We fit out hotel suites and private bedrooms, and we look after what we install for years.
Clients want the television out of sight, so we need a motorised TV lift that stows a screen under the bed and brings it up at the foot.

1. Screens of 37 to 55 inches, up to 1,250 x 800 x 70 mm and 40 kg, with VESA patterns 200 x 200, 300 x 300, 400 x 300 and 400 x 400.
2. Closed, mechanism and screen have 1,750 mm of length behind the footboard. The mechanism itself may be 800 mm wide.
3. Everything passes through an opening 1,340 mm wide and 255 mm high from the floor, in a footboard 20 mm thick.
4. In use, the lower edge of the largest screen is at least 850 mm above the floor, and the screen stands at least 150 mm clear of the footboard, for bedding.
5. While opening, nothing reaches more than 1.3 m past the footboard.
6. Ready to watch within 90 seconds.
7. A power cut leaves the screen where it is. Guests, children and pets are about: take a stop button from us, and tell us which hazards remain.
8. 110 to 240 V mains through an IEC C14 inlet, 100 W at most. Control by infrared, RS232 and contact closure.
9. No more than 100 kg. It may be fixed to the floor with 6 mm screws.
10. Our fitters must be able to change any motor in the room, with the mechanism still screwed down.
11. 150 a year. This is a premium product: reliability and finish come before price.

The maker is a general engineering firm with machining, sheet metal, welding and finishing shops, and regular suppliers of castings, mouldings, extrusions, electronics and motion parts.

**Design reasoning**

**Getting 800 mm of screen out of a 255 mm slot**

The screen has to lie flat under the bed, come out, stand up and rise. I first ask whether it can do without the rise. With the hinge 190 mm above the floor, a rigid arm must start the screen 660 mm from the hinge to put its lower edge at 850. The screen then ends 1,460 mm from the hinge. Stowed, with 551 mm of carriage behind the hinge, that is 2,011 mm against 1,750, and swinging up it would reach well past 1.3 m. So the column is telescopic, and there are three axes: slide, hinge and lift, run one at a time.

The hinge is not on the column's middle plane. The column stands 112.5 mm in front of it, so when level it hangs low between the tray's walls, and the screen passes above them. A 70 mm screen then lies between 122.5 and 192.5 mm above the floor. The bay from the carriage's nose to the tray's end is 1,550 − 706 = 844 mm, which takes the 800 mm screen.

The slide's stroke is 1,190 mm. It puts the hinge 191 mm past the tray's end, which stands against the footboard. Much less would bring the screen too near the bedding, and much more would use up the 1.3 m.

**The overhang**

The worst case is fully out and level with 40 kg on. I estimate the moving parts at 20 kg for the carriage, 18 for the foot and inner column, and 13 for the sleeve. The largest screen's centre lies about 0.58 m from the hinge, so it asks 392 N x 0.58 m = 227 N m, and the column adds about 98: 325 N m.

Drawer runners could carry the slide, but they add sliding members and flex to save length that I don't need, because the tray has to hold carriage and screen end to end anyway. I use size 20 profile rails on the tray's walls, with two ball blocks a side, 243 mm apart. The moment about the front blocks is about 505 N m, so 505 / 0.243 = 2.1 kN, plus 0.9 kN of weight: 1.5 kN on each front block, which is light for a dynamic rating of about 18 kN. The gap between wall and carriage varies with folding, welding and coating, so each block gets a shim chosen by measuring.

The unit would tip without its floor screws: about 490 N m acts beyond the front floor angles, and the frame's own weight gives back only about 270. Six floor angles take the screws, and hold the tray at one of three heights, 10 mm apart.

Rack and pinion drive the slide. A worm gearmotor gives 2 N m on a 15 mm pitch radius, or 133 N, against an estimated 70 N for seals and chains. At 45 rpm that is 70 mm/s. The worm holds without a brake.

**Standing the column up**

A gearmotor on the hinge would need a 325 N m reducer just where the foot and its cables are. Instead a linear actuator lies along the carriage and pushes two cranks of 106 mm radius, which swing 45 degrees either side of straight down. The arm is least, 75 mm, at both ends of the swing. When level the actuator pushes 325 / 0.075 = 4.3 kN, and it is rated at 8. It uses 150 mm of its 160 mm stroke.

The actuator only pushes. If the column comes down on something, the safety nut lets go, so the obstacle bears the column's weight but not the motor's force. The price is that the actuator can't resist a push on the raised screen toward the bed. A steel dog on each side of the foot does that: it meets a lug in the carriage's nose 1 mm after plumb, at 107 mm below the hinge, which is half a degree.

The 17 mm shaft turns in spherical plain bearings, which forgive a welded carriage that isn't quite square.

**Rising 585 mm from a short column**

With the sleeve up, it overlaps the inner column by only 60 mm, so the guides must be inside. Two 50 x 25 x 2 steel posts carry four size 15 ball blocks at their tops, and a folded mast with two rails hangs from the sleeve's head. With the column level, the posts see about 290 N m at their lowest nut holes; 290,000 / 5,750 mm³ = 50 MPa, and about three times that at the holes' edges, against a yield of 355 in S355.

A single-start screw of 2 mm lead would hold by itself, but needs 750 rpm for 25 mm/s. I take a 16 mm screw with four starts and 8 mm lead, which does it at 190 rpm. The load is (40 + 13) x 9.81 = 520 N, say 530 with seals. At 50 % efficiency that is 530 x 8 / (2π x 0.5) = 1.35 N m, and the motor gives 1.7. This screw can run back, so the motor has a power-off brake, and both gears between them are keyed.

**Making 150 a year**

No press tool or mould pays at this number, so most pieces are laser cut, and most of those folded. The most heavily loaded sheet is S355, the rest mostly S235, and the visible covers are 2 mm aluminium. Carriage, foot, mast and sleeve head are welded, then coated; the foot's pivot bores are reamed after welding. Thin sheet gets clinch nuts and studs, the closed posts rivet nuts. Shafts, pins and bobbins are turned, and the pivot's bearing blocks milled. Rails, screw, motors, actuator, chains, supply and switches are bought.

**Cables across three joints**

Mains and control leads ride in one energy chain beside the tray, and the screen's leads in the other. At the hinge both looms bow along the torque tube between clips, so they twist rather than kink. In the column a sheet wall parts fixed leads from the moving mast, and a small chain crosses the lift.

**Assembly and service**

Carriage and column are built on the bench. The carriage runs onto the rails from the head end, the slide motor goes in with a shim that sets its backlash, then the column is offered up and the shaft pushed through. The carriage's covers follow, and the screen brackets come last. For an actuator change, the carriage pan's front edge props the level column.

**Check against the brief**

1. Screens: met. The bay takes the largest. The brackets give 400 mm width as hung, and 300 and 200 when swapped left for right.
2. Closed size: met, at 1,553 mm long and 695 wide. A mains plug sticks out further, into the spare 105 mm.
3. Opening: met. The highest point is 224 mm, or 244 at the highest floor setting, under 255; the widest is the screen, 1,250 mm in 1,340.
4. Lower edge: met, at 935 mm or more. Screen to footboard: met, at 168 mm.
5. Reach: met, at 1.19 m at most from the tray's end.
6. Time: met on rated speeds: 1,190/70 + 150/4.5 + 585/25 = 74 s.
7. Power cut: worm, actuator brake and lift brake hold; to be tested. The stop socket is there, and a pressure-sensitive strip guards the deck's edge where the foot closes on it. The main hazard that remains is under the descending column: the floor is open, and whatever is caught bears 325 / 0.795 = 410 N at the column's tip, and more nearer the hinge. So the controller brings the column down only while a spring-return button on the contact closure is kept pressed, and stops it on release. The button comes in the box and must be mounted where its user sees that floor, which rules out lowering it from the bed. Guarding of the slide and the lift: missed. They can trap a hand too, held back only by their current limits, and these don't keep the lift's 520 N of weight off it. Before release, strips like the deck's must stop both, and the force left on a hand must be tested. Still to be worked out are the strips' places, at the footboard's opening and under the sleeve's mouth, which comes down to 24 mm above the collar, and how their leads reach the board, which has one strip input. The model doesn't have these strips. No strip can go on the client's screen, whose edges trap too, so lowering the lift and drawing in the slide need that held button as well. It is held for the whole closing, about 74 s at the rated speeds.
8. Supply and controls: the inlet and the sockets are fitted, the supply takes 110 to 240 V, and a 38 kHz infrared eye with a 3.5 mm plug comes in the box with its remote. Control is met only in part: infrared and RS232 open the unit and stop it, but for safety only the held button closes it. This stays open: the buyer must be asked whether closing by button alone will do. The 100 W is to be tested; the actuator takes up to 90 W at its full rating, and works at about half that load.
9. Mass: design figure 80 kg. My estimates add up to 88, so it must be weighed, but both are under 100.
10. Motors: to be tested. The actuator should come out by the hatch, with the covers off. It and the slide motor need the bed moved, and the lift motor needs the column stripped.
11. Cost: not costed. Reliability over years: not shown. The buyer must say how often a unit will run; then the life of the actuator, the lift's nut and the moving cables has to be worked out and proved by cycling.

Two more trade-offs. The stowed screen clears the cable chains by about 7 mm, an estimate to be tested. And the lift's blocks are only 79 mm apart, which buys stroke but lets the raised screen sway a little when pushed; that too is to be tested.

design.py (build123d, millimetres) builds the pieces and their assembly, and ends with product, the parts list, where each made piece names the folder of its shop programs. Its other words: bodies: what moves as one, the first standing still; joins: how the copies of a body hold; joints: a tree, each at 0 in the pose drawn; after: joints that move first; stops: copies that meet at the end of a range; loops: pins that close a linkage; couples: gears, screws, belts and cables; followers: pushed along until they touch; cables: drawn only; order: each copy with the way it comes from, and how far; show: about six seconds of the product at work; stands: false if it is held, hung or bolted down; mounted: what a wall, door or bench holds; limp: a chain's hinge; carries: the load of its use; yearly: how many are made in a year; spec: the ratings, loads, sizes and flows of such a product; drives: what moves each axis; tools: tool points with their payload; unit: two parts of one bought reducer or screw; tolerances: datums, sizes and fits that matter, by piece. Part 1 of 4:

FILE: design.py
"""Under-bed TV lift. A carriage slides out of a floor tray, a column hinges up from it, and a sleeve lifts the screen.

x runs across the tray toward the connector box, y from the head plate to the foot of the bed, z up.
Frame pieces are measured from the head plate, carriage pieces from the carriage's rear wall, and the
column's pieces from the pivot, as they stand when upright.
"""

import math
from functools import cache

from build123d import *


SIDES = (1, -1)
CLEAR = {3: 3.4, 4: 4.5, 5: 5.5, 6: 6.6, 8: 9}  # clearance holes
SINK = {4: 9, 5: 11.3}  # countersinks for ISO 10642
SEAT = {3: 4.2, 4: 5.4, 5: 6.4, 8: 10.5}  # holes for clinch nuts and standoffs
RIVET_NUT, RIVET_SINK = (6, 8), 7  # M4, with a small countersunk head that lies flush: its hole, its length as set, its head
PITCH = {3: 0.5, 4: 0.7, 5: 0.8, 6: 1, 8: 1.25, 10: 1.5}

# Axes
SLIDE_STROKE, LIFT_STROKE = 1190, 585
LIFT_OVERRUN = 3  # from the top of the stroke, where the switch opens, to the steel stop
TILT = 41  # the column's lean from upright
PIVOT_Y, PIVOT_Z = 533, 190
PAYLOAD_KG, SCREEN_DEEP = 40, 70

# Tray
TRAY_T, TRAY_HALF, TRAY_END, TRAY_UNDER, TRAY_TOP = 2.5, 233.5, 1550, 8, 108
WALL_IN, TRAY_FLOOR = TRAY_HALF - TRAY_T, TRAY_UNDER + TRAY_T
LIP, LIP_FROM = 22, 200
FLOOR_WINDOWS = ((-135, 64, 178, 860), (-150, 86, 1010, 1174), (65, 117, 1238, 1420))
PINION_PORT, FLOOR_HOLES = (32, 26), [(s * 75, 1472) for s in SIDES]
HEAD_T, HEAD_TOP, HEAD_TAB, HEAD_TAB_X = 2, 108, 36, (206, 228)
TAB_STUDS = [(219, 12), (219, 30)]
HEAD_SCREW_X, HEAD_SCREW_Z = (-200, -160, -100, 100, 160, 200), 76
HEAD_ANGLE_T, HEAD_ANGLE_HALF, HEAD_ANGLE_TOP, HEAD_ANGLE_FOOT = 3, 212, 96, 34
HEAD_WINDOW, HEAD_WINDOWS_X, HEAD_WINDOW_Z = (110, 30), (-135, 0, 135), 45
HEAD_FOOT_SCREWS = [(x, 23) for x in (-190, -70, 70, 190)]

# Floor angles, for 6 mm floor screws
ANGLE_T, ANGLE_HIGH, ANGLE_WIDE, ANGLE_ROUND = 2.5, 60, 55, 24
ANGLE_LEVELS = (30, 40, 50)
END_ANGLE, END_ANGLE_BOLTS, END_ANGLE_STUDS = 452, (25, 247), (335, 439)
HEAD_ANGLE_Y, FOOT_ANGLE_Y = 25, 1515
MID_ANGLE, MID_ANGLE_Y, MID_ANGLE_BOLT, MID_ANGLE_STUD = 436, 770, 200, 205
FIXING_D, FIXING_X, FIXING_SLOT, CROSS_SLOT = 8, 32, 64, 30
END_FIXINGS, END_SLOT_Y, CROSS_SLOT_Y, MID_FIXING = (27, 292, 428), 360, 57, 74
ANGLE_BOLTS_Y = sorted([*(HEAD_ANGLE_Y + y for y in END_ANGLE_BOLTS), *(FOOT_ANGLE_Y - y for y in END_ANGLE_BOLTS), *(MID_ANGLE_Y + s * MID_ANGLE_BOLT for s in SIDES)])

# Chain shelves, chain guides and connector box
SHELF_T, SHELF_X, SHELF_Y, SHELF_STUD_X = 2.5, (272, 347.5), (322, 550), 280
SHELF_TOP = ANGLE_T + SHELF_T
SHELF_STUDS_Y, GUIDE_STUDS_Y = [HEAD_ANGLE_Y + y for y in END_ANGLE_STUDS], (MID_ANGLE_Y + MID_ANGLE_STUD, FOOT_ANGLE_Y - END_ANGLE_STUDS[1])
GUIDE_Y, GUIDE_STUD = sum(GUIDE_STUDS_Y) / 2, (GUIDE_STUDS_Y[1] - GUIDE_STUDS_Y[0]) / 2
GUIDE_LONG, GUIDE_IN, GUIDE_LIP = 66, 254, 20
BOX_T, BOX_WIDE, BOX_LONG, BOX_HIGH, BOX_FOOT, BOX_AT = 1.5, 62, 130, 52, 18, (304, 415)
BOX_SCREWS = [(x, s * (BOX_LONG / 2 + 11)) for s in SIDES for x in (-9, 21)]
BOX_GROMMET = (-2, 22)
INLET_AT, INLET_CUT = (-26, 26), (27.5, 31.5)  # IEC 60320 C14, snap-in, with fuse drawer
JACK_AT = (8, 18)  # 3.5 mm infrared jack
SOCKETS_AT, SOCKET_CUT = ((26, 18), (47, 18)), (15, 17)  # RJ25 for RS232 and RJ45 for the stop loop, snap-in
SOCKET_MOUTH, LATCH, PLUG_BOOT = (11.8, 8), (6, 0.5, 1), (13, 11, 4, 12)  # the latch: its width, its barb, and how deep that catches
SHELF_EARTH, BOX_EARTH = (300, 372), (-14, 34)
MAINS_D, CLIP_REACH, CLIP_TAB, CLIP_WIDE, BOX_CLIP = 6.5, 7, 1.5, 10, (-4, 20)  # the mains flex, and P-clips
MOTOR_LOOM, SCREEN_LOOM = 10, 12.5  # a motor's cable beside its encoder's, and the screen's flex beside its HDMI lead

# Energy chains of the slide. They have no camber, and as the upper run grows its weight settles the loop on the least radius,
# so that the stowed screen lies 7 above them.
LINK_PITCH, LINK_WIDE, LINK_HIGH, LINK_PLATE, LINK_PIN, LINK_BAR = 30, 48, 23, 3, 8, (9, 2.5)
CHAIN_X, CHAIN_START, CHAIN_BEND = 320, 540, 49
CHAIN_LEAST, CHAIN_SETTLES = 38, 500  # the least radius, and the stroke that reaches it
CHAIN_BASE, DRIVER_BASE, CHAIN_DRIVER_REACH, CHAIN_SCREW_X, CHAIN_SCREW_Y = 12.5, 20.5, 45, 10, 28
CHAIN_Z = SHELF_TOP + CHAIN_BASE
LINKS, LYING_LINKS = 41, 15  # the first ones never leave the floor

# Profile rails: section, then block length, width, height over the rail's base, skirt, screws and their spacing
SLIDE_GUIDE = dict(wide=20, high=17.5, long=77.5, across=44, over=30, skirt=4.6, screw=5, holes=(36, 32), deep=6)
LIFT_GUIDE = dict(wide=15, high=15, long=61.4, across=34, over=28, skirt=4.3, screw=4, holes=(26, 26), deep=5)
GUIDE_SHIM, SLIDE_SHIM, LIFT_SHIM = 1, (50, 44), (36, 40)  # each is chosen from 0.5 to 1.5, in tenths, to fill the gap as folded, welded and coated
RAIL_Z, RAIL_Y, RAIL_FIRST, RAIL_PITCH, RAIL_HOLES = 73, (10, 1545), 28, 60, 26
RAIL_SCREWS_Y = [RAIL_FIRST + k * RAIL_PITCH for k in (*range(0, RAIL_HOLES, 2), RAIL_HOLES - 1)]
STOP_T, STOP_BEND, STOP_FACE, STOP_HIGH, STOP_LONG, STOP_TAB = 2.5, 2, 1546, 48, 76, 24
STOP_STUDS_Y, STOP_STUD_Z = (1482, 1516), 17.5
STOP_PAD, STOP_PAD_AT = (16, 12, 11), (-15, 16.5)  # thicker than the stop can be set outward, so the block stays on its rail

# Rack and pinion, 20 degree involute, 260 MPa on the flanks
MODULE, BACKLASH, PINION_TEETH = 1.5, 0.12, 20
PINION_LIFT = 0.5  # opens the backlash to 0.5, which leaves 0.65 in height for the floor's flatness
RACK_X, RACK_SIDE, RACK_GAPS, RACK_GAPS_AHEAD = 160, 15, 263, 5
TOOTH_PITCH = math.pi * MODULE
RACK_Y = (-(RACK_GAPS - RACK_GAPS_AHEAD - 0.5) * TOOTH_PITCH, (RACK_GAPS_AHEAD + 0.5) * TOOTH_PITCH)
RACK_SCREWS_Y, RACK_TAP = range(0, -1201, -200), 7
PINION_Y, PINION_Z = 178, TRAY_FLOOR + RACK_SIDE - MODULE + MODULE * PINION_TEETH / 2 + PINION_LIFT
PINION_FACE, PINION_HUB, GEAR_BORE, HUB_LONG, SHAFT_FLAT = 16, 22, 10, 10, 0.5

# Switches, which open a tenth before an axis ends its stroke, and buffers
SWITCH_BODY, SWITCH_BUSH, SWITCH_TIP, PLUNGER_D = (20, 10, 11), 11, 17.6, 4
SWITCH_PRESS, SWITCH_TRAVEL, PANEL_T, PANEL_HOLE = 0.6, 6, 2, 8.5
BUFFER_D, BUFFER_HIGH, BUFFER_STUD = 20, 15, 10
GROMMET_HOLE, GROMMET_BORE, CABLE_BEND = 20, 15, 22

# Carriage
SHELL_T, SHELL_HALF, SHELL_TOP, SHELL_UNDER, NOSE = 2.5, 200, 220, 21, 688
SHELL_IN = SHELL_HALF - SHELL_T
SHELL_FLANGE, DECK_END, CHEEK_REAR_UNDER, CHEEK_STEP = 24, 557, 45, (335, 359)
COVER_T, SLOPE_LOW, SLOPE_END, WALL_UNDER = 2, 153, 245, 56
SLOPE = math.atan2(SHELL_TOP - SLOPE_LOW, SLOPE_END)
SLOPE_SCREWS_X, SLOPE_SCREW_Y = (-160, 0, 160), 157
WALL_SCREWS_X, WALL_Z, WALL_WINDOW = (-164, -62, 44), 83, (60, 182, 76, 124)
HOME_SWITCH_X, HOME_SWITCH_HOLE, WALL_SLIT = -130, 16, (3, 30, 109)  # the slit: width, height, middle
CHEEK_WINDOW = ((200, 140, 6), (310, 140, 6), (310, 185, 6), (248, 185, 12), (200, 172, 6))
CHEEK_CLIP = (350, 194)
CHEEK_TIES = {1: ((140, 127, 5), (170, 137, 3.4), (184, 137, 3.4), (220, 127, 5)), -1: ((372, 58, 5), (404, 58, 5))}  # holes for cable ties: y, z, size
EDGE_D, EDGE_HALF, EDGE_FOOT, EDGE_LEAD_X = 7, 160, (14, 2), 140  # a safety edge ends the deck where the foot closes on it
HATCH, HATCH_Y, HATCH_OPENING, HATCH_SCREWS = (350, 192), 410, (306, 150), (326, 152)
CARRIAGE_OUT = HEAD_T + HEAD_ANGLE_T + BUFFER_HIGH - COVER_T + SLIDE_STROKE
SLIDE_BLOCKS_Y = (44, STOP_FACE - STOP_PAD[1] - CARRIAGE_OUT - SLIDE_GUIDE["long"] / 2)
BRACKET_T, BRACKET_Y, BRACKET_LONG, BRACKET_REACH, BRACKET_HIGH = 3, 345, 68, 142, 27
TIE_SLOT, BRACKET_TIES_X, BRACKET_TIES_Y = (14, 4), (28, 76), 27
BRACKET_Z, BRACKET_SCREWS, BRACKET_SCREW_Z = CHAIN_Z + 2 * CHAIN_BEND + DRIVER_BASE, 46, 16

# Inside the carriage
PAN_Z, PAN_FLANGE, PAN_LIP, PAN_NOTCH = 68, 27, 16, (52, 60)
PAN_TOP = PAN_Z + PANEL_T
PAN_WINDOW = (-170, 20, 200, 390)
BEAM_T, BEAM_Y, BEAM_END, BEAM_GROMMETS = 3, 128, 172, ((-155, 125), (-120, 125), (75, 125), (115, 125))
CRANK, CRANK_HUB = 75, 26  # the crank pin lies this far out and down when upright
ANCHOR_Y, ANCHOR_Z = 148, PIVOT_Z - CRANK
LUG_T, LUG_GAP, PIN_D, PIN_HOLE, PIN_EYE = 8, 29, 12, 12.2, 17
PIN_HEAD, PIN_GROOVE, PIN_TAIL, PIN_PLAY = (18, 3), (9, 1.15), 3.5, 0.6
ACTUATOR_EYE, ACTUATOR_ROD, ACTUATOR_TUBE, ACTUATOR_MOTOR = 28, (28, 260), (40, 278), (54, 215, -56)
ACTUATOR_HOUSING = (-86, 28, 26, 95, 60)
MOUNT_T, MOUNT_X, MOUNT_Y, MOUNT_FLANGE = 3, 145, (-32, 48), 44
MOUNT_SCREWS = ((28, 2), (28, 36))
SHIM_T, SHIM = 1.5, (7, 43, -10, 48)  # chosen from 0.5 to 2.5 to set the pinion's backlash
WORM_BOX, WORM_MOTOR, WORM_SCREWS, WORM_SHAFT = (42, 80, 36), (38, 96), (28, 44), 34
SUPPLY, SUPPLY_AT, SUPPLY_SCREWS, SUPPLY_BASE = (97, 159, 30), (94, 265), ((43, 76), (-43, -76)), 1
BOARD, BOARD_AT, BOARD_T, BOARD_LIFT = (170, 84), (-100, 65), 1.6, 8
BOARD_HOLES = [(x, y) for x in (-80, 0, 80) for y in (-37, 37)]
BOARD_PLUGS = {"hinge motor": (-58, 34), "slide motor": (-18, 34), "lift motor": (20, 34), "supply": (64, 34), "edge": (79, 22), "stop": (79, -4), "serial": (79, -21),
               "hinge hall": (-65, -36), "home": (-50, -36), "level": (-38, -36), "down": (-26, -36), "up": (-14, -36),
               "lift hall": (14, -36), "slide hall": (29, -36), "out": (42, -36), "upright": (53, -36), "infrared": (66, -36)}
PAN_EARTH, PAN_CLIP, UNDER_CLIPS, DRIVER_HOLE = (102, 385), (150, 360), ((84, 100), (84, 230)), 14
LEVEL_Z, LEVEL_BUFFER_X, LEVEL_SWITCH_X = 56, 125, -70
LEVEL_STOP_X, LEVEL_STOP_GAP = 152, 2  # two steel screws take the column when its buffers have given so much
HANGER_X, HANGER_Y, HANGER_WIDE, HANGER_LONG, OUT_SWITCH_Z = 22, 9, 18, 24, 27
STRIKER_Y = CARRIAGE_OUT + HANGER_Y + SWITCH_TIP - SWITCH_PRESS
UPRIGHT_TAB, UPRIGHT_LEG, UPRIGHT_WIDE, UPRIGHT_HOLE, UPRIGHT_STUDS, UPRIGHT_SET = 24, 60, 40, 14, (28, 48), 6

# Striker, on its plate on the tray's floor
STRIKER_X, STRIKER, STRIKER_SCREWS, STRIKER_SLOT = 33, (46, 176, 18), (86, 156), 20
STRIKER_PLATE, STRIKER_PLATE_T = (-6, 61, 1228, 1435), 4
STRIKER_Z, STRIKER_TAPS = TRAY_FLOOR + STRIKER_PLATE_T, [(STRIKER_X, STRIKER_Y + y) for y in STRIKER_SCREWS]

# Pivot
BOSS_D, BOSS_T, BOSS_PCD, BOSS_PILOT = 52, 8, 39, (25.5, 2)
BLOCK_SCREWS = (62, 29)
SHAFT_D, SHAFT_PLAY, SHAFT_LONG, CHEEK_HOLE, LEAD_IN = 17, 0.05, 395, 26, 0.5
BLOCK, BLOCK_ROUND, BLOCK_TAP, BLOCK_BORE = (80, 46, 25), 6, 13, 24
PIVOT_SEAT, PIVOT_BALL, PIVOT_PRESS = (30, 10), (25, 14), 0.02  # spherical plain bearing GE17C, ISO 12240-1, which follows the shaft by 10 degrees

# Foot
FOOT_T, FOOT_HALF, FOOT_OUT, FOOT_TOP, FOOT_UNDER, FOOT_FRONT, FOOT_SOLE = 4, 170, 155, 30, -88, 33, 80
SIDE_T, SIDE_ROUND, FOOT_LIP, FOOT_SCREW = 6, 25, 8, (80, 64)
FOOT_IN = FOOT_HALF - SIDE_T
DRIVE_SCREWS = [(s * 80, z) for s in SIDES for z in (0, -50)]
FOOT_WINDOW, FOOT_DUCT, FOOT_NOTCH = (188, 71, 138), (294, 24), (60, 102)
TUBE_D, TUBE_WALL, LOCK_X, LOCK_ANGLE = 40, 5, 80, 30
TRIP_AT = (35, -40)  # screws that meet the upright switch and buffer
CLIP_SPACER = 16
PAN_END = PIVOT_Y + FOOT_UNDER - BUFFER_HIGH
UPRIGHT_Y, UPRIGHT_Z = PIVOT_Y + TRIP_AT[0] + 3 + BUFFER_HIGH, PIVOT_Z + TRIP_AT[1]

# Upright stops: a dog on each side of the foot meets a lug in the carriage's nose, just after the buffer
DOG_AT, DOG_SIDE, DOG_LONG, DOG_EAR = (90, -107), 20, 24, 13
DOG_GAP, DOG_SET, DOG_WASHER = 1, 4, (21, 8.4, 4)  # the gap is set with a feeler, in a slot whose faces are left bare; DIN 7349
STOP_LUG_Y, STOP_LUG_Z = PIVOT_Y + DOG_AT[0] + DOG_SIDE / 2 + DOG_GAP, PIVOT_Z + DOG_AT[1]

# Inner column
COLUMN_Y, COLUMN_HALF, COLUMN_DEEP, COLUMN_Z, COLUMN_SEAM, CORNER = 112.5, 151, 54, (31, 765), 2, 10
POST_X, POST, POST_WALL, POST_ROUND, POST_TOP = 115, (25, 50), 2, 3, 764
FRONT_SCREWS_Z, REAR_SCREWS_Z, COLLAR_SCREW_Z = (108, 745), (48, 745), 48
COLLAR_GAP, COLLAR_TOP, SPACER_D = 15, 96, 8
COLUMN_FRONT = COLUMN_Y - COLUMN_DEEP / 2

# Lift drive
SCREW_X, SCREW_Y, SCREW_D, SCREW_LEAD, JOURNAL_D, TOP_JOURNAL_D = -43, 111, 16, 8, 12, 10
DRIVE_T, DRIVE_HALF, DRIVE_TOP, DRIVE_FRONT, DRIVE_UNDER = 4, 92, 20, 87, -62
DRIVE_ARCH = (60, -20)  # half its width, and its top
GEAR_TEETH, GEAR_FACE, GEAR_HUB, GEAR_TOP = 30, 10, 24, 12
KEY, KEY_DEEP = (3, 14), (1.8, 1.4)  # DIN 6885 A; its depth in the shaft and in the hub
GEAR_CENTRES = MODULE * GEAR_TEETH + 0.1  # reamed in one jig, within 0.05; the backlash is 0.19, and gone only at 0.26 closer
LIFT_MOTOR, MOTOR_PCD, MOTOR_PILOT, MOTOR_SHOULDER, END_WASHER, END_TAP = (42, 130), 35, (25, 2), 12, (16, 4.3, 2), 10
BEARING, BEARING_PRESS = (12, 28, 8), 0.02  # 6001
HOUSING_D, HOUSING_HIGH, HOUSING_RIB, HOUSING_PCD, HOUSING_TAP = 44, 24, 23, 36, 10
DOWEL_D, DOWEL_OUT, DOWELS, SPACER_HOLE = 3, 3.5, [(s * HOUSING_PCD / 2, 0) for s in SIDES], 19
NUT_FLANGE, NUT_BODY, NUT_PCD, NUT_PLATE_Z, NUT_PLATE_T = (40, 6), (22, 24), 32, 161, 5
BRIDGE_Z, BRIDGE_Y, BRIDGE_TONGUE, BRIDGE_SCREWS = POST_TOP + PANEL_T, (88, 134), (26, -66), 20
BRIDGE_UNDER, DOWN_SWITCH_AT, UP_SWITCH_AT = 710, (12, 118), (-26, SCREW_Y)
STEADY, STEADY_FLANGE, STEADY_GROOVE, STEADY_BARB = (14, 8), (16, 2), (13.96, 2.2), (0.3, 4)
STEADY_SLIT = 2.5  # closes while the barb passes the bridge
LEAD_HOLE_AT, LEAD_HOLE, LEAD_BORE = (-8, 96), 8, 4.5
CABLE_WAY = (26, 116)  # the notch in the drive bracket, from x outward and up to y

# Cable duct behind the column's front, and the lift's energy chain, which hangs from it into the mast
DUCT_T, DUCT_X, DUCT_Y, DUCT_FLANGE, DUCT_FLANGE_Z = 1.5, 30, 100, 11.5, (160, 660)
DUCT_NOTCH, DUCT_FINGER, DUCT_WING = (76, 610), (62, 755), (-21, 675, 715)
DUCT_TIE, DUCT_TIES_X, DUCT_TIES_Z, DUCT_EARTH = (6, 2.5), (39, 76), range(70, 600, 130), (49, 50)
LIFT_PITCH, LIFT_WIDE, LIFT_HIGH, LIFT_PLATE, LIFT_PIN, LIFT_BAR = 20, 27, 15, 1.75, 5, (4, 2.25)
LIFT_LINKS, LIFT_BEND, LIFT_LEAST, EAR_T, EAR_HOLES = 22, 35, 28, 3.5, (20, 33)
LIFT_ANCHOR, LIFT_DRIVER_Z = (-12, DUCT_Y + EAR_T + LIFT_WIDE / 2, 670), 380
LIFT_DRIVER_X = LIFT_ANCHOR[0] + 2 * LIFT_BEND

# Mast, which hangs inside the column from the sleeve's head
MAST_T, MAST_Y, MAST_Z = 2, (103, 136), (22, 783)
MAST_HALF = POST_X - POST[0] / 2 - GUIDE_SHIM - LIFT_GUIDE["over"]
MAST_WINDOWS, MAST_WINDOW = [(x, z) for x in (SCREW_X, 20) for z in (280, 430, 580)], (36, 110)
MAST_EARTH, MAST_CLIPS = (47, 445), [(LIFT_DRIVER_X - CLIP_REACH - SCREEN_LOOM / 2, z) for z in (505, 700)]
DRIVER_STUDS = [(LIFT_DRIVER_X, LIFT_DRIVER_Z + z) for z in EAR_HOLES]
LIFT_RAIL_LONG, LIFT_RAIL_SCREWS, RAIL_COUNTERBORE = 750, range(10, 750, 2 * RAIL_PITCH), (7.5, 5.3)
STOP_SLEEVE = (7, 9)
LIFT_BLOCKS_Z = (MAST_Z[0] + LIFT_RAIL_SCREWS[0] + STOP_SLEEVE[0] / 2 + LIFT_STROKE + LIFT_OVERRUN + LIFT_GUIDE["long"] / 2, 733)
BRIDGE_SCREWS_Z = [LIFT_BLOCKS_Z[1] + s * BRIDGE_SCREWS / 2 for s in SIDES]
CROWN, CROWN_T = (254, 50), 6

# Sleeve
SLEEVE_HALF, SLEEVE_DEEP, SLEEVE_Z, SLEEVE_SEAM = 160, 71, (120, 793), 1
YOKE_T, YOKE_HALF, YOKE_FLANGE, STRIP_T, STRIP_WIDE = 4, 147, 25, 5, 42
STRIP_SLOT, STRIP_SLOTS_Z = 16, ((170, 320), (370, 435), (475, 620), (670, 735))
STRIP_IN = SLEEVE_HALF - COVER_T - STRIP_T
FACE_SCREW_X, FACE_SCREW_Z, SIDE_SCREW_Y, SIDE_SCREWS_Z = 75, 777, 13, (145, 455, 765)
CAP_SCREWS = [(s * x, y) for s in SIDES for x, y in ((95, 17), (114, -16))]
CABLE_EXIT_X, CABLE_EXIT, SLEEVE_HOLES = 90, (52, 20), ((-51, 205), (-51, 215))
CROWN_EXIT, YOKE_EXIT, EXIT_RUBBER = (36, 105, -10, 8), (36, 118, -11.5, 11.5), (1.5, 1.25)  # the grommet's wall and lips
PAD, PAD_Z = (25, 6, 25), 138  # the pads prop the sleeve's mouth while the column lies level

# Screen brackets: VESA 400 as hung, VESA 300 and 200 when swapped left for right
BOBBINS_Z, BOBBIN_D, BOBBIN_LONG, BOBBIN_NECK, BOBBIN_CAP = (345, 645), 18, 20, 14, (32, 5)
BOBBIN_PLAY, BOBBIN_CATCH = 1, 4  # the caps' cones bring a screen that is offered so far aside to within the play
LOCK_Z = SIDE_SCREWS_Z[1]  # a screw through each bracket keeps the screen on its hooks while the column lies level
BOBBIN_Y = COLUMN_Y - SIDE_SCREW_Y
WING_T, WING_FACE, WING_WIDE, WING_DEEP, WING_Z = 2.5, 67.5, 100, 50, (214, 759)
WING_X = SLEEVE_HALF + BOBBIN_LONG
VESA_X, VESA_SLOT, VESA_ROWS, VESA_PITCH = (200, 213, 263), (8.5, 42), 11, 48
HOOK_STEP, HOOK_WIDE, HOOK_MOUTH, WING_CHAMFER = 80, 14.5, (8, 40), 36
VESA_Z, WING_HOLE = 488.5, (55, 224)

# Shared by several pieces
ON_SLOPE = Location((0, SLOPE_SCREW_Y, SLOPE_LOW + SLOPE_SCREW_Y * math.tan(SLOPE)), (math.degrees(SLOPE), 0, 0))
AT_LOCK = Pos(LOCK_X, 0, 0) * Rot(180 + LOCK_ANGLE, 0, 0) * Pos(0, 0, TUBE_D / 2)
BOBBIN_TALL, BOBBIN_CONE = BOBBIN_LONG + WING_T + BOBBIN_PLAY, BOBBIN_LONG - BOBBIN_CATCH
BOBBIN_SIDE = [(BOBBIN_D, 0), (BOBBIN_D, BOBBIN_CONE - (BOBBIN_D - BOBBIN_NECK) / 2), (BOBBIN_NECK, BOBBIN_CONE), (BOBBIN_NECK, BOBBIN_TALL)]
CAP_SIDE = [(BOBBIN_NECK, 0), (BOBBIN_CAP[0], BOBBIN_CATCH - BOBBIN_PLAY), BOBBIN_CAP]
SPACER_BORE, SPACER_STEP = JOURNAL_D + 0.2, (SCREW_D, DRIVE_TOP - GEAR_TOP)
STEADY_BORE = TOP_JOURNAL_D + 0.1
PIN_GRIP = LUG_GAP + 2 * LUG_T + PIN_PLAY
POST_NUTS_Z, POST_ACCESS = sorted({*FRONT_SCREWS_Z, *REAR_SCREWS_Z, COLLAR_SCREW_Z}), 8
LIFT_BLOCK_HOLES = [(s * LIFT_GUIDE["holes"][1] / 2, z + t * LIFT_GUIDE["holes"][0] / 2) for z in LIFT_BLOCKS_Z for s in SIDES for t in SIDES]
RAIL_TAP, CHAIN_FOOT, SHAFT_INSIDE, SUPPLY_STEP, INLET_DEEP, SOCKET_DEEP = 10, 5.5, 20, 16, 24, 20
GEAR_UNDER, STEADY_TOP = GEAR_TOP - GEAR_FACE - HUB_LONG, BRIDGE_Z + PANEL_T + STEADY_FLANGE[1]
LIFT_RAIL_SEAT = LIFT_GUIDE["high"] - RAIL_COUNTERBORE[1]
MOTOR_SHAFT = DRIVE_TOP - GEAR_UNDER - 0.5


# Sketches

def outline(*corners):
    """A face through corners (u, v), or (u, v, radius) where they are rounded."""
    if sum(a[0] * b[1] - b[0] * a[1] for a, b in zip(corners, corners[1:] + corners[:1])) < 0:
        corners = corners[::-1]
    points, turns, edges = [Vector(*c[:2]) for c in corners], [], []
    for k, (p, corner) in enumerate(zip(points, corners)):
        back, on = (points[k - 1] - p).normalized(), (points[(k + 1) % len(points)] - p).normalized()
        r, half = (corner[2] if len(corner) > 2 else 0), math.radians(back.get_angle(on)) / 2
        turns.append([p + back * (r / math.tan(half)), p + (back + on).normalized() * (r / math.sin(half) - r), p + on * (r / math.tan(half))] if r else [p])
    for turn, following in zip(turns, turns[1:] + turns[:1]):
        if len(turn) == 3:
            edges.append(Edge.make_three_point_arc(*turn))
        if (following[0] - turn[-1]).length > 1e-6:
            edges.append(Edge.make_line(turn[-1], following[0]))
    return Face(Wire(edges))


def span(u0, u1, v0, v1, r=0):
    """A rectangle by its sides."""
    return outline((u0, v0, r), (u1, v0, r), (u1, v1, r), (u0, v1, r))


def folded(path, t, r=None):
    """The section of folded sheet, t thick to the left of path, with an inside radius of r (t if left out)."""
    r, points = r or t, [Vector(*p) for p in path]
    ways = [(b - a).normalized() for a, b in zip(points, points[1:])]
    near, far = [], []
    for p, a, b in zip(points, ways[:1] + ways, ways + ways[-1:]):
        q, turn = p + Vector(-a.Y - b.Y, a.X + b.X) * (t / (1 + a.dot(b))), a.cross(b).Z
        radii = (0, 0) if abs(turn) < 1e-9 else (r + t, r) if turn > 0 else (r, r + t)
        near.append((p.X, p.Y, radii[0]))
        far.append((q.X, q.Y, radii[1]))
    return outline(*near, *far[::-1])


def channel(half, back, edge, t, r=None):
    """A U section with its back at v = back and its edges at v = edge."""
    path = [(-half, edge), (-half, back), (half, back), (half, edge)]
    return folded(path if edge > back else path[::-1], t, r)


def spur(teeth):
    """A spur gear's outline, with a tooth on the u axis."""
    pitch, pressure = MODULE * teeth / 2, math.radians(20)
    base, root, tip = pitch * math.cos(pressure), pitch - 1.25 * MODULE, pitch + MODULE
    involute = lambda a: math.tan(a) - a
    half = lambda r: (TOOTH_PITCH - BACKLASH) / 4 / pitch + involute(pressure) - involute(math.acos(min(base / r, 1)))
    polar = lambda r, a: Vector(r * math.cos(a), r * math.sin(a))
    start, step, edges = max(base, root + 0.4 * MODULE), 2 * math.pi / teeth, []
    flank, foot = [start + (tip - start) * k / 4 for k in range(5)], half(start) + 0.3 * MODULE / root
    for a in (k * step for k in range(teeth)):
        for s in SIDES:
            edges.append(Edge.make_spline([polar(r, a + s * half(r)) for r in flank]))
            edges.append(Edge.make_three_point_arc(polar(start, a + s * half(start)), polar(root + 0.3 * (start - root), a + s * (0.72 * half(start) + 0.28 * foot)), polar(root, a + s * foot)))
        edges.append(Edge.make_three_point_arc(polar(tip, a - half(tip)), polar(tip, a), polar(tip, a + half(tip))))
        edges.append(Edge.make_three_point_arc(polar(root, a + foot), polar(root, a + step / 2), polar(root, a + step - foot)))
    return Face(Wire.combine(edges)[0])


def rail_section(guide, play=0):
    """A profile rail with a raceway groove in each side, standing on v = 0."""
    w, h = guide["wide"] / 2 + play, guide["high"]
    side = [(w, 0), (w, 0.3 * h + play), (w - 2, 0.3 * h + 2 + play), (w - 2, 0.75 * h - 2 - play), (w, 0.75 * h - play), (w, h - 1 + play), (w - 1, h + play)]
    return outline(*side, *[(-u, v) for u, v in side[::-1]])


def square(a, b):
    """The corners of a hole pattern a by b."""
    return [(s * a / 2, t * b / 2) for s in SIDES for t in SIDES]


def circle(pcd):
    """Four holes on a pitch circle, at 45 degrees."""
    return square(pcd / math.sqrt(2), pcd / math.sqrt(2))


def slope_z(y, under=0):
    """The height of the sloped cover's top at y, or of a plane that lies so far under it."""
    return SLOPE_LOW + y * math.tan(SLOPE) - under / math.cos(SLOPE)


def across(y):
    """A sketch plane with x and z, at y; it extrudes toward -y."""
    return Plane.XZ.offset(-y)


ON_BASE = (Align.CENTER, Align.CENTER, Align.MIN)
HANGING = (Align.CENTER, Align.CENTER, Align.MAX)


# Frame

def make_tray():
    with BuildPart() as tray:
        side = [(TRAY_HALF, TRAY_UNDER), (TRAY_HALF, TRAY_TOP), (TRAY_HALF - LIP, TRAY_TOP)]
        extrude(across(TRAY_END) * folded([(-x, z) for x, z in side[::-1]] + side, TRAY_T), amount=TRAY_END - HEAD_T)
        with BuildSketch(Plane.YZ):
            add(span(0, LIP_FROM, TRAY_TOP - 2 * TRAY_T, TRAY_TOP))
            with Locations([(y, RAIL_Z) for y in RAIL_SCREWS_Y] + [(y, ANGLE_LEVELS[0]) for y in ANGLE_BOLTS_Y]):
                Circle(CLEAR[6] / 2)
            with Locations((CARRIAGE_OUT + PINION_Y, PINION_Z + 2)):
                RectangleRounded(*PINION_PORT, 3)
            with Locations((sum(STOP_STUDS_Y) / 2, RAIL_Z + STOP_STUD_Z)):
                SlotCenterToCenter(STOP_STUDS_Y[1] - STOP_STUDS_Y[0] + 20, CLEAR[5])
        extrude(amount=TRAY_HALF, both=True, mode=Mode.SUBTRACT)
        with BuildSketch():
            add([span(*window, 3) for window in FLOOR_WINDOWS])
            with Locations(HEAD_FOOT_SCREWS + FLOOR_HOLES):
                Circle(CLEAR[6] / 2)
            with Locations([(RACK_X, CARRIAGE_OUT + PINION_Y + y) for y in RACK_SCREWS_Y] + STRIKER_TAPS):
                Circle(CLEAR[5] / 2)
        extrude(amount=TRAY_FLOOR, mode=Mode.SUBTRACT)
    return tray.part


def make_head_plate():
    with BuildPart() as plate:
        with BuildSketch(across(HEAD_T)):
            add(span(-TRAY_HALF, TRAY_HALF, TRAY_UNDER, HEAD_TOP, 2))
            add(span(HEAD_TAB_X[0] - HEAD_T, TRAY_HALF, HEAD_TOP - 3 * HEAD_T, HEAD_TOP), mode=Mode.SUBTRACT)
            with Locations([(x, HEAD_SCREW_Z) for x in (0, *HEAD_SCREW_X)]):
                Circle(CLEAR[6] / 2, mode=Mode.SUBTRACT)
        extrude(amount=HEAD_T)
        # A tab with two studs over the near rail's end
        tab = folded([(HEAD_TAB, HEAD_TOP), (0, HEAD_TOP), (0, HEAD_TOP - 10)], HEAD_T)
        extrude(Plane.YZ.offset(HEAD_TAB_X[0]) * tab, amount=HEAD_TAB_X[1] - HEAD_TAB_X[0])
        with Locations([(x, y, HEAD_TOP) for x, y in TAB_STUDS]):
            Hole(3 / 2, HEAD_T)
    return plate.part


def make_head_angle():
    with BuildPart() as angle:
        section = folded([(HEAD_T, HEAD_ANGLE_TOP), (HEAD_T, TRAY_FLOOR), (HEAD_ANGLE_FOOT, TRAY_FLOOR)], HEAD_ANGLE_T)
        extrude(Plane.YZ * section, amount=HEAD_ANGLE_HALF, both=True)
        with BuildSketch(across(10)):
            with Locations([(x, HEAD_SCREW_Z) for x in (0, *HEAD_SCREW_X)]):  # the middle one is for a wall fixing
                Circle(CLEAR[6] / 2)
            with Locations([(x, HEAD_WINDOW_Z) for x in HEAD_WINDOWS_X]):
                RectangleRounded(*HEAD_WINDOW, 6)
        extrude(amount=10, mode=Mode.SUBTRACT)
        with Locations([(x, y, TRAY_FLOOR) for x, y in HEAD_FOOT_SCREWS]):
            Hole(CLEAR[6] / 2, HEAD_ANGLE_T)
    return angle.part


def floor_angle(ends, bolts, fixings, slot, studs, cross_slots=()):
    """An angle along y whose upright leg stands at x = 0; the tray hangs in one of three holes."""
    with BuildPart() as angle:
        extrude(across(ends[1]) * folded([(0, ANGLE_HIGH), (0, 0), (ANGLE_WIDE, 0)], ANGLE_T), amount=ends[1] - ends[0])
        fillet(angle.edges().filter_by(Axis.X).group_by(Axis.Z)[-1], ANGLE_ROUND - 6)
        free_ends = [e for e in angle.edges().filter_by(Axis.Z).group_by(Axis.X)[-1] if all(abs(e.center().Y - y) > ANGLE_ROUND for y in studs)]
        if free_ends:
            fillet(free_ends, ANGLE_ROUND)
        with BuildSketch(Plane.YZ):
            with Locations([(y, z) for y in bolts for z in ANGLE_LEVELS]):
                Circle(CLEAR[6] / 2)
        extrude(amount=ANGLE_T, mode=Mode.SUBTRACT)
        with BuildSketch():
            with Locations([(FIXING_X, y) for y in fixings]):
                Circle(FIXING_D / 2)
            with Locations((FIXING_X, slot)):
                SlotOverall(FIXING_SLOT, FIXING_D - 1, rotation=90)
            for y in cross_slots:
                with Locations((FIXING_X - 2, y)):
                    SlotOverall(CROSS_SLOT, FIXING_D - 1)
            with Locations([(SHELF_STUD_X - TRAY_HALF, y) for y in studs]):
                Circle(4 / 2)
        extrude(amount=ANGLE_T, mode=Mode.SUBTRACT)
    return angle.part


def make_end_angle_right():
    return floor_angle((0, END_ANGLE), END_ANGLE_BOLTS, END_FIXINGS, END_SLOT_Y, END_ANGLE_STUDS, [CROSS_SLOT_Y])


def make_end_angle_left():
    with BuildPart() as angle:
        add(make_end_angle_right())
        mirror(about=Plane.YZ, mode=Mode.REPLACE)
    return angle.part


def make_middle_angle():
    both = lambda y: (-y, y)
    return floor_angle(both(MID_ANGLE / 2), both(MID_ANGLE_BOLT), both(MID_FIXING), 0, both(MID_ANGLE_STUD))


def make_chain_shelf():
    """Flat, so that turned over it serves the far side."""
    with BuildPart() as shelf:
        with BuildSketch():
            add(span(*SHELF_X, *SHELF_Y, 3))
            with Locations([(SHELF_STUD_X, y) for y in SHELF_STUDS_Y]):
                Circle(CLEAR[4] / 2, mode=Mode.SUBTRACT)
            with Locations([(BOX_AT[0] + x, BOX_AT[1] + y) for x, y in (*BOX_SCREWS, BOX_CLIP)] + [(CHAIN_X + s * CHAIN_SCREW_X, CHAIN_START - CHAIN_SCREW_Y) for s in SIDES]):
                Circle(SEAT[4] / 2, mode=Mode.SUBTRACT)
            with Locations(SHELF_EARTH):
                Circle(4 / 2, mode=Mode.SUBTRACT)
        extrude(amount=SHELF_T)
    return shelf.part


def make_chain_guide():
    with BuildPart() as guide:
        extrude(Plane.XZ * folded([(GUIDE_IN, 0), (SHELF_X[1], 0), (SHELF_X[1], GUIDE_LIP)], SHELF_T), amount=GUIDE_LONG / 2, both=True)
        with BuildSketch():
            add(span(SHELF_X[0], SHELF_STUD_X + 8, -GUIDE_STUD - 8, GUIDE_STUD + 8, 3))
            with Locations([(SHELF_STUD_X, s * GUIDE_STUD) for s in SIDES]):
                Circle(CLEAR[4] / 2, mode=Mode.SUBTRACT)
        extrude(amount=SHELF_T)
        with BuildSketch(Plane.YZ):  # for cable ties
            with Locations([(s * GUIDE_LONG / 4, GUIDE_LIP - 6) for s in SIDES]):
                SlotOverall(*TIE_SLOT)
        extrude(amount=SHELF_X[1], mode=Mode.SUBTRACT)
    return guide.part


def make_connector_box():
    x, y, bend = BOX_WIDE / 2, BOX_LONG / 2, 2 * BOX_T
    with BuildPart() as box:
        side = [(y + BOX_FOOT, BOX_T), (y, BOX_T), (y, BOX_HIGH)]
        extrude(Plane.YZ * folded(side + [(-u, v) for u, v in side[::-1]], BOX_T), amount=x - bend - 0.5, both=True)
        extrude(Plane.XZ * channel(x, BOX_HIGH, 0.5, BOX_T), amount=y - bend - 0.5, both=True)
        with BuildSketch(Plane.YZ):
            with Locations(INLET_AT):
                Rectangle(*INLET_CUT)
            with Locations(JACK_AT):
                Circle(CLEAR[6] / 2)
            with Locations(*SOCKETS_AT):
                Rectangle(*SOCKET_CUT)
        extrude(amount=x, mode=Mode.SUBTRACT)
        with Locations(across(y)):
            with Locations(BOX_GROMMET):
                Hole(GROMMET_HOLE / 2, bend)
        with Locations(across(-y)):
            with Locations(BOX_EARTH):
                Hole(4 / 2, bend)
        with Locations(BOX_SCREWS):
            Hole(CLEAR[4] / 2, bend)
    return box.part


def make_end_stop():
    """Forks round the rail's end, and closes it. Its face is at y = 0, the wall at x = 0."""
    with BuildPart() as stop:
        section = folded([(0, -STOP_LONG), (0, STOP_T), (-STOP_TAB, STOP_T)], STOP_T, STOP_BEND)
        extrude(section, amount=STOP_HIGH / 2, both=True)
        extrude(span(-STOP_T - STOP_BEND, 0, -STOP_LONG, STOP_T), amount=SLIDE_GUIDE["wide"] / 2 + 0.5, both=True, mode=Mode.SUBTRACT)
        with BuildSketch(Plane.YZ):
            with Locations([(y - STOP_FACE, s * STOP_STUD_Z) for y in STOP_STUDS_Y for s in SIDES]):
                Circle(5 / 2)
        extrude(amount=-STOP_T, mode=Mode.SUBTRACT)
    return stop.part


def make_striker():
    wide, long, high = STRIKER
    with BuildPart() as striker:
        extrude(Plane.YZ * folded([(0, high), (0, 0), (long, 0)], TRAY_T), amount=wide / 2, both=True)
        with BuildSketch():
            with Locations([(0, y) for y in STRIKER_SCREWS]):
                SlotOverall(STRIKER_SLOT, CLEAR[4], rotation=90)
        extrude(amount=TRAY_T, mode=Mode.SUBTRACT)
    return striker.part


def make_striker_plate():
    with BuildPart() as plate:
        with BuildSketch():
            add(span(*STRIKER_PLATE, 3))
            with Locations(STRIKER_TAPS):
                Circle(4 / 2, mode=Mode.SUBTRACT)
        extrude(amount=STRIKER_PLATE_T)
    return plate.part


def make_rack():
    """A gap lies at y = 0, where the pinion stands with the carriage out."""
    lean, gap = math.tan(math.radians(20)), (TOOTH_PITCH + BACKLASH) / 4
    tip, root, deep = gap + MODULE * lean, gap - 1.25 * MODULE * lean, RACK_SIDE - 2.25 * MODULE
    with BuildPart() as rack:
        extrude(span(-RACK_SIDE / 2, RACK_SIDE / 2, *RACK_Y), amount=RACK_SIDE)
        with Locations([(0, y) for y in RACK_SCREWS_Y]):
            Hole(5 / 2, RACK_TAP)
            Hole((5 - PITCH[5]) / 2, RACK_TAP + 1.5)
        gaps = [k * TOOTH_PITCH for k in range(RACK_GAPS_AHEAD, RACK_GAPS_AHEAD - RACK_GAPS, -1)]
        teeth = [p for y in gaps for p in ((y + tip, RACK_SIDE), (y + root, deep), (y - root, deep), (y - tip, RACK_SIDE))]
        comb = outline((RACK_Y[0], 2 * RACK_SIDE), (RACK_Y[1], 2 * RACK_SIDE), *teeth)
        extrude(Plane.YZ.offset(-RACK_SIDE) * comb, amount=2 * RACK_SIDE, mode=Mode.SUBTRACT, clean=False)
    return rack.part


# Carriage

def make_carriage_shell():
    """Deck and both cheeks, folded from one blank."""
    bend, inner = 2 * SHELL_T, SHELL_HALF - SHELL_FLANGE
    with BuildPart() as shell:
        extrude(across(NOSE - bend - 1) * channel(SHELL_HALF, SHELL_TOP, SHELL_TOP - 20, SHELL_T), amount=NOSE - bend - 1 - SLOPE_END)
        extrude(span(-inner, inner, DECK_END, NOSE + 10, 6), amount=SHELL_TOP, mode=Mode.SUBTRACT)
        extrude(span(-EDGE_HALF - 0.5, EDGE_HALF + 0.5, DECK_END - EDGE_D, NOSE), amount=SHELL_TOP, mode=Mode.SUBTRACT)
        top = SHELL_TOP - bend
        with BuildSketch(Plane.YZ.offset(SHELL_IN)):
            step = (CHEEK_STEP[0], CHEEK_REAR_UNDER), (CHEEK_STEP[1], SHELL_UNDER + bend)
            ridge = (top - slope_z(0, COVER_T)) / math.tan(SLOPE)
            add(outline((COVER_T, CHEEK_REAR_UNDER, 3), *step, (NOSE - bend, SHELL_UNDER + bend), (NOSE - bend, top), (ridge, top), (COVER_T, slope_z(COVER_T, COVER_T), 3)))
        cheek = extrude(amount=SHELL_T)
        sole = extrude(across(NOSE - bend - 1) * folded([(inner, SHELL_UNDER), (SHELL_HALF, SHELL_UNDER), (SHELL_HALF, CHEEK_REAR_UNDER)], SHELL_T), amount=NOSE - bend - 7 - CHEEK_STEP[1])
        nose = extrude(Plane.XY.offset(SHELL_UNDER + bend + 1) * folded([(SHELL_HALF, NOSE - 20), (SHELL_HALF, NOSE), (inner, NOSE)], SHELL_T), amount=top - SHELL_UNDER - bend - 2)
        mirror([cheek, sole, nose], about=Plane.YZ)
        with BuildSketch(Plane.YZ):
            add(outline(*CHEEK_WINDOW))
            with Locations((PIVOT_Y, PIVOT_Z)):
                Circle(CHEEK_HOLE / 2)
                with Locations(square(*BLOCK_SCREWS)):
                    Circle(CLEAR[6] / 2)
                with Locations(circle(BOSS_PCD)):
                    Circle(CLEAR[4] / 2)
            with Locations([(y + u, RAIL_Z + v) for y in SLIDE_BLOCKS_Y for u, v in square(*SLIDE_GUIDE["holes"])]):
                Circle(CLEAR[5] / 2)
            with Locations([(BRACKET_Y + s * BRACKET_SCREWS / 2, BRACKET_Z + BRACKET_SCREW_Z) for s in SIDES]):
                Circle(SEAT[5] / 2)
            with Locations([(UPRIGHT_Y + y, UPRIGHT_Z) for y in UPRIGHT_STUDS] + [CHEEK_CLIP]):
                Circle(4 / 2)
        extrude(amount=SHELL_HALF, both=True, mode=Mode.SUBTRACT)
        for s, holes in CHEEK_TIES.items():
            for y, z, d in holes:
                with Locations(Plane.YZ.offset(s * SHELL_HALF) * Pos(y, z)):
                    Hole(d / 2, SHELL_T)
        with BuildSketch(Plane.XY.offset(SHELL_TOP)):
            with Locations((0, HATCH_Y)):
                RectangleRounded(*HATCH_OPENING, 10)
                with Locations(square(*HATCH_SCREWS)):
                    Circle(SEAT[4] / 2)
        extrude(amount=-SHELL_T, mode=Mode.SUBTRACT)
    return shell.part


def make_carriage_pan():
    """Its front edge is a channel, stiff enough to prop the level column while the actuator is changed."""
    front, under = PAN_END - PANEL_T, PAN_TOP - PAN_FLANGE
    with BuildPart() as pan:
        section = folded([(COVER_T, PAN_Z + PAN_FLANGE), (COVER_T, PAN_Z), (front, PAN_Z), (front, under), (front - PAN_LIP, under)], PANEL_T)
        extrude(Plane.YZ * section, amount=SHELL_IN, both=True)
        with BuildSketch():
            add(outline((PAN_NOTCH[0], 0), (SHELL_IN, 0), (SHELL_IN, PAN_NOTCH[1]), (*PAN_NOTCH, 8)))
            add(span(*PAN_WINDOW, 15))
            with Locations([(BOARD_AT[0] + x, BOARD_AT[1] + y) for x, y in BOARD_HOLES] + [(SUPPLY_AT[0] + x, SUPPLY_AT[1] + y) for x, y in SUPPLY_SCREWS]):
                Circle(SEAT[3] / 2)
            with Locations([(MOUNT_X + x, PINION_Y + y) for x, y in MOUNT_SCREWS]):
                Circle(CLEAR[5] / 2)
            with Locations(PAN_CLIP):
                Circle(SEAT[4] / 2)
            with Locations(PAN_EARTH, *UNDER_CLIPS):
                Circle(4 / 2)
            with Locations([(x, y - CARRIAGE_OUT) for x, y in STRIKER_TAPS]):  # the striker is set through these
                Circle(DRIVER_HOLE / 2)
        extrude(amount=PAN_Z + PAN_FLANGE, mode=Mode.SUBTRACT)
        with BuildSketch(across(10)):
            with Locations((0, WALL_Z), (HOME_SWITCH_X, WALL_Z)):
                Circle(PANEL_HOLE / 2)
            with Locations([(x, WALL_Z) for x in WALL_SCREWS_X]):
                Circle(SEAT[4] / 2)
        extrude(amount=10, mode=Mode.SUBTRACT)
        with BuildSketch(across(PAN_END)):
            with Locations([(x, LEVEL_Z) for x in (-LEVEL_STOP_X, -LEVEL_BUFFER_X, LEVEL_SWITCH_X, LEVEL_BUFFER_X, LEVEL_STOP_X)]):
                Circle(PANEL_HOLE / 2)
        extrude(amount=PANEL_T, mode=Mode.SUBTRACT)
    return pan.part


def make_anchor_beam():
    """Takes the actuator's thrust to the cheeks, and carries the sloped cover."""
    with BuildPart() as beam:
        section = folded([(BEAM_END, slope_z(BEAM_END, COVER_T)), (BEAM_Y, slope_z(BEAM_Y, COVER_T)), (BEAM_Y, PAN_TOP)], BEAM_T)
        extrude(Plane.YZ * section, amount=SHELL_IN, both=True)
        with Locations(across(BEAM_Y)):
            with Locations(*BEAM_GROMMETS):
                Hole(GROMMET_HOLE / 2, BEAM_T)
        with Locations(ON_SLOPE):
            with Locations([(x, 0) for x in SLOPE_SCREWS_X]):
                Hole(SEAT[5] / 2, 10)
    return beam.part


def make_anchor_lug():
    """A web between the pan and the beam's flange, in the plane of y and z, about its pin."""
    back, front, under = BEAM_Y + BEAM_T - ANCHOR_Y, PIN_EYE + 1, PAN_TOP - ANCHOR_Z
    top = lambda y: slope_z(ANCHOR_Y + y, COVER_T + BEAM_T) - ANCHOR_Z
    with BuildPart() as lug:
        with BuildSketch(Plane.YZ):
            add(outline((back, under), (front, under), (front, top(front)), (back + 4, top(back + 4)), (back, top(back) - 4)))
            Circle(PIN_HOLE / 2, mode=Mode.SUBTRACT)
        extrude(amount=LUG_T / 2, both=True)
    return lug.part


def make_stop_lug():
    """A web between the cheek, at x = 0, and the nose's flange. The dog meets its edge at y = 0."""
    wide, long = SHELL_FLANGE - SHELL_T, NOSE - SHELL_T - STOP_LUG_Y
    with BuildPart() as lug:
        with BuildSketch():
            add(span(-wide, 0, 0, long))
        extrude(amount=LUG_T / 2, both=True)
        chamfer(lug.edges().filter_by(Axis.Z).group_by(Axis.Y)[-1].sort_by(Axis.X)[-1], SHELL_T + 1)
    return lug.part


def make_sloped_cover():
    with BuildPart() as cover:
        ridge = SLOPE_END - 1
        extrude(Plane.YZ * folded([(ridge, slope_z(ridge)), (0, SLOPE_LOW), (0, WALL_UNDER)], COVER_T), amount=SHELL_HALF, both=True)
        with BuildSketch(across(COVER_T)):
            add(span(*WALL_WINDOW, 8))
            with Locations((0, WALL_Z)):
                Circle(BUFFER_D / 2 + 1)
            with Locations((HOME_SWITCH_X, WALL_Z)):
                Circle(HOME_SWITCH_HOLE / 2)
            with Locations((HOME_SWITCH_X, WALL_SLIT[2])):
                Rectangle(*WALL_SLIT[:2])
            with Locations([(x, WALL_Z) for x in WALL_SCREWS_X]):
                Circle(CLEAR[4] / 2)
        extrude(amount=COVER_T, mode=Mode.SUBTRACT)
        with Locations(ON_SLOPE):
            with Locations([(x, 0) for x in SLOPE_SCREWS_X]):
                Hole(CLEAR[5] / 2, 10)
    return cover.part

def make_hatch():
    with BuildPart() as hatch:
        with BuildSketch():
            RectangleRounded(*HATCH, 3)
            with Locations(square(*HATCH_SCREWS)):
                Circle(CLEAR[4] / 2, mode=Mode.SUBTRACT)
        extrude(amount=COVER_T)
    return hatch.part


def make_chain_bracket():
    with BuildPart() as bracket:
        extrude(Plane.XZ * folded([(0, BRACKET_HIGH), (0, 0), (BRACKET_REACH, 0)], BRACKET_T), amount=BRACKET_LONG / 2, both=True)
        fillet(bracket.edges().filter_by(Axis.Z).group_by(Axis.X)[-1] + bracket.edges().filter_by(Axis.X).group_by(Axis.Z)[-1], 3)
        with BuildSketch():
            with Locations([(CHAIN_X - SHELL_HALF + s * CHAIN_SCREW_X, 0) for s in SIDES]):
                Circle(CLEAR[4] / 2)
            with Locations([(x, s * BRACKET_TIES_Y) for x in BRACKET_TIES_X for s in SIDES]):  # for cable ties
                SlotOverall(*TIE_SLOT)
        extrude(amount=BRACKET_T, mode=Mode.SUBTRACT)
        with Locations(Plane.YZ):
            with Locations([(s * BRACKET_SCREWS / 2, BRACKET_SCREW_Z) for s in SIDES]):
                Hole(CLEAR[5] / 2, BRACKET_T)
    return bracket.part


def make_motor_mount():
    """Hangs the slide motor under the pan. Its origin is on the pinion's axis, at the motor's face."""
    top = PAN_Z - SHIM_T - PINION_Z
    with BuildPart() as mount:
        extrude(across(MOUNT_Y[1]) * folded([(MOUNT_FLANGE, top), (0, top), (0, -WORM_BOX[0] / 2)], MOUNT_T), amount=MOUNT_Y[1] - MOUNT_Y[0])
        with BuildSketch(Plane.YZ):
            Circle(GEAR_BORE / 2 + 3)
            with Locations(square(*WORM_SCREWS[::-1])):
                Circle(CLEAR[4] / 2)
        extrude(amount=MOUNT_T, mode=Mode.SUBTRACT)
        with Locations([(x, y, top) for x, y in MOUNT_SCREWS]):
            Hole(SEAT[5] / 2, MOUNT_T)
    return mount.part


def make_mount_shim():
    with BuildPart() as shim:
        with BuildSketch():
            add(span(*SHIM, 3))
            with Locations(*MOUNT_SCREWS):
                Circle(CLEAR[5] / 2, mode=Mode.SUBTRACT)
        extrude(amount=SHIM_T)
    return shim.part


def make_slide_shim():
    with BuildPart() as shim:
        with BuildSketch():
            RectangleRounded(*SLIDE_SHIM[::-1], 3)
            with Locations(square(*SLIDE_GUIDE["holes"][::-1])):
                Circle(CLEAR[5] / 2, mode=Mode.SUBTRACT)
        extrude(amount=GUIDE_SHIM)
    return shim.part


def make_switch_hanger():
    """Holds the slide's outer switch down at the striker. Its origin is under the pan, on the switch's shoulder."""
    drop = OUT_SWITCH_Z - PAN_Z
    with BuildPart() as hanger:
        extrude(Plane.YZ * folded([(HANGER_LONG, 0), (0, 0), (0, drop - 9)], PANEL_T), amount=HANGER_WIDE / 2, both=True)
        with Locations(Plane.XZ):
            with Locations((0, drop)):
                Hole(PANEL_HOLE / 2, PANEL_T)
    return hanger.part


def make_upright_bracket():
    """Inside each cheek: one holds the upright switch, the other the buffer. Its slots set the column plumb."""
    with BuildPart() as bracket:
        extrude(folded([(-UPRIGHT_TAB, 0), (0, 0), (0, UPRIGHT_LEG)], PANEL_T), amount=UPRIGHT_WIDE / 2, both=True)
        with Locations(Plane.XZ):
            with Locations((-UPRIGHT_HOLE, 0)):
                Hole(PANEL_HOLE / 2, PANEL_T)
        with BuildSketch(Plane.YZ):
            with Locations([(y, 0) for y in UPRIGHT_STUDS]):
                SlotCenterToCenter(UPRIGHT_SET, CLEAR[4])
        extrude(amount=-PANEL_T, mode=Mode.SUBTRACT)
    return bracket.part


def gear(teeth, face, hub):
    """Teeth from z = 0 to face, then a hub."""
    with BuildPart() as wheel:
        extrude(spur(teeth), amount=face, dir=(0, 0, 1))
        Cylinder(hub / 2, face + HUB_LONG, align=ON_BASE)
        chamfer(wheel.edges().group_by(Axis.Z)[-1], 0.5)
        fillet([e for e in wheel.edges().filter_by(GeomType.CIRCLE) if e.is_closed and abs(e.center().Z - face) < 0.01], 0.8)
        Hole(GEAR_BORE / 2)
    return wheel.part


def make_pinion():
    """Its M5 set screw bears on the shaft's flat."""
    with BuildPart() as pinion:
        add(gear(PINION_TEETH, PINION_FACE, PINION_HUB))
        with Locations(Plane.YZ.offset(PINION_HUB / 2)):
            with Locations((0, PINION_FACE + HUB_LONG / 2)):
                Hole(5 / 2, PINION_HUB / 2)
    return pinion.part


def make_control_board():
    with BuildPart() as board:
        with BuildSketch():
            Rectangle(*BOARD)
            with Locations(BOARD_HOLES):
                Circle(3.2 / 2, mode=Mode.SUBTRACT)
        extrude(amount=BOARD_T)
    return board.part


# Pivot

def make_bearing_block():
    """z = 0 lies against the cheek."""
    with BuildPart() as block:
        with BuildSketch():
            RectangleRounded(*BLOCK[:2], BLOCK_ROUND)
        extrude(amount=BLOCK[2])
        Hole(BLOCK_BORE / 2)
        with Locations((0, 0, BLOCK[2])):
            Hole((PIVOT_SEAT[0] - PIVOT_PRESS) / 2, PIVOT_SEAT[1])
        chamfer(block.faces().sort_by(Axis.Z)[-1].inner_wires()[0].edges(), LEAD_IN)
        with Locations(square(*BLOCK_SCREWS)):
            Hole(6 / 2)
        with Locations(circle(BOSS_PCD)):
            Hole((4 - PITCH[4]) / 2)
            Hole(4 / 2, BLOCK_TAP)
    return block.part


def ring(bore, steps, edge=0.5):
    """A turned half section from z = 0 up: steps are (diameter, length), and both ends are chamfered outside."""
    side, z = [], 0
    for d, long in steps:
        side, z = side + [(d / 2, z), (d / 2, z + long)], z + long
    first, last = side[0][0], side[-1][0]
    return Plane.XZ * outline((bore / 2, 0), (first - edge, 0), (first, edge), *side[1:-1], (last, z - edge), (last - edge, z), (bore / 2, z))


def make_pivot_shaft():
    with BuildPart() as shaft:
        revolve(ring(0, [(SHAFT_D - SHAFT_PLAY, SHAFT_LONG)], 1), Axis.Z)
    return shaft.part


def make_pivot_boss():
    """Closes the shaft's end. z = 0 is its outer face."""
    with BuildPart() as boss:
        revolve(ring(0, [(BOSS_D, BOSS_T), BOSS_PILOT]), Axis.Z)
        with Locations(Rot(180, 0, 0)):
            with Locations(circle(BOSS_PCD)):
                CounterSinkHole(CLEAR[4] / 2, SINK[4] / 2, BOSS_T, 90)
    return boss.part


def make_clevis_pin():
    with BuildPart() as pin:
        revolve(ring(0, [PIN_HEAD, (PIN_D, PIN_GRIP), PIN_GROOVE, (PIN_D, PIN_TAIL)]), Axis.Z)
    return pin.part


# Foot and inner column

def make_foot_plate():
    with BuildPart() as foot:
        section = folded([(FOOT_SOLE, FOOT_UNDER), (FOOT_OUT, FOOT_UNDER), (FOOT_OUT, FOOT_TOP), (FOOT_FRONT, FOOT_TOP), (FOOT_FRONT, FOOT_LIP)], FOOT_T)
        extrude(Plane.YZ * section, amount=FOOT_IN, both=True)
        with BuildSketch():
            add(span(-FOOT_WINDOW[0] / 2, FOOT_WINDOW[0] / 2, *FOOT_WINDOW[1:], 2))
            with Locations((0, COLUMN_Y)):
                Rectangle(2 * POST_X + POST[0] + 0.4, POST[1] + 0.4)
                RectangleRounded(*FOOT_DUCT, 8)
            with Locations([(s * FOOT_SCREW[0], FOOT_SCREW[1]) for s in SIDES]):
                Circle(CLEAR[4] / 2)
        extrude(amount=FOOT_TOP, mode=Mode.SUBTRACT)
        extrude(span(-FOOT_NOTCH[0] / 2, FOOT_NOTCH[0] / 2, 0, FOOT_NOTCH[1], 8), amount=FOOT_UNDER, mode=Mode.SUBTRACT)
        with Locations(across(FOOT_OUT)):
            with Locations(DRIVE_SCREWS):
                Hole(CLEAR[8] / 2, FOOT_T)
    return foot.part


def make_foot_side():
    r, bend, (y, z) = SIDE_ROUND, 2 * FOOT_T, DOG_AT
    with BuildPart() as side:
        with BuildSketch(Plane.YZ):
            ear = (y + 2 * DOG_EAR, FOOT_UNDER, 10), (y + DOG_EAR, z - DOG_EAR, DOG_EAR), (y - DOG_EAR, z - DOG_EAR, DOG_EAR)
            add(outline((-r, r, r), (FOOT_FRONT, r), (FOOT_FRONT + bend, FOOT_TOP), (FOOT_OUT, FOOT_TOP, bend), (FOOT_OUT, FOOT_UNDER, bend), *ear, (-r, -r / 2, r - 1)))
            Circle(SHAFT_D / 2, mode=Mode.SUBTRACT)
            with Locations(TRIP_AT):
                Circle(6 / 2, mode=Mode.SUBTRACT)
            with Locations(DOG_AT):
                SlotCenterToCenter(DOG_SET, CLEAR[8], mode=Mode.SUBTRACT)
        extrude(amount=SIDE_T / 2, both=True)
        chamfer([e for e in side.faces().sort_by(Axis.X)[-1].edges().filter_by(GeomType.CIRCLE) if abs(e.radius - SHAFT_D / 2) < 0.01], LEAD_IN)
    return side.part


def make_stop_dog():
    """Tapped M8. z = 0 lies against the foot's side."""
    with BuildPart() as dog:
        Box(DOG_SIDE, DOG_SIDE, DOG_LONG, align=ON_BASE)
        Hole(8 / 2)
    return dog.part
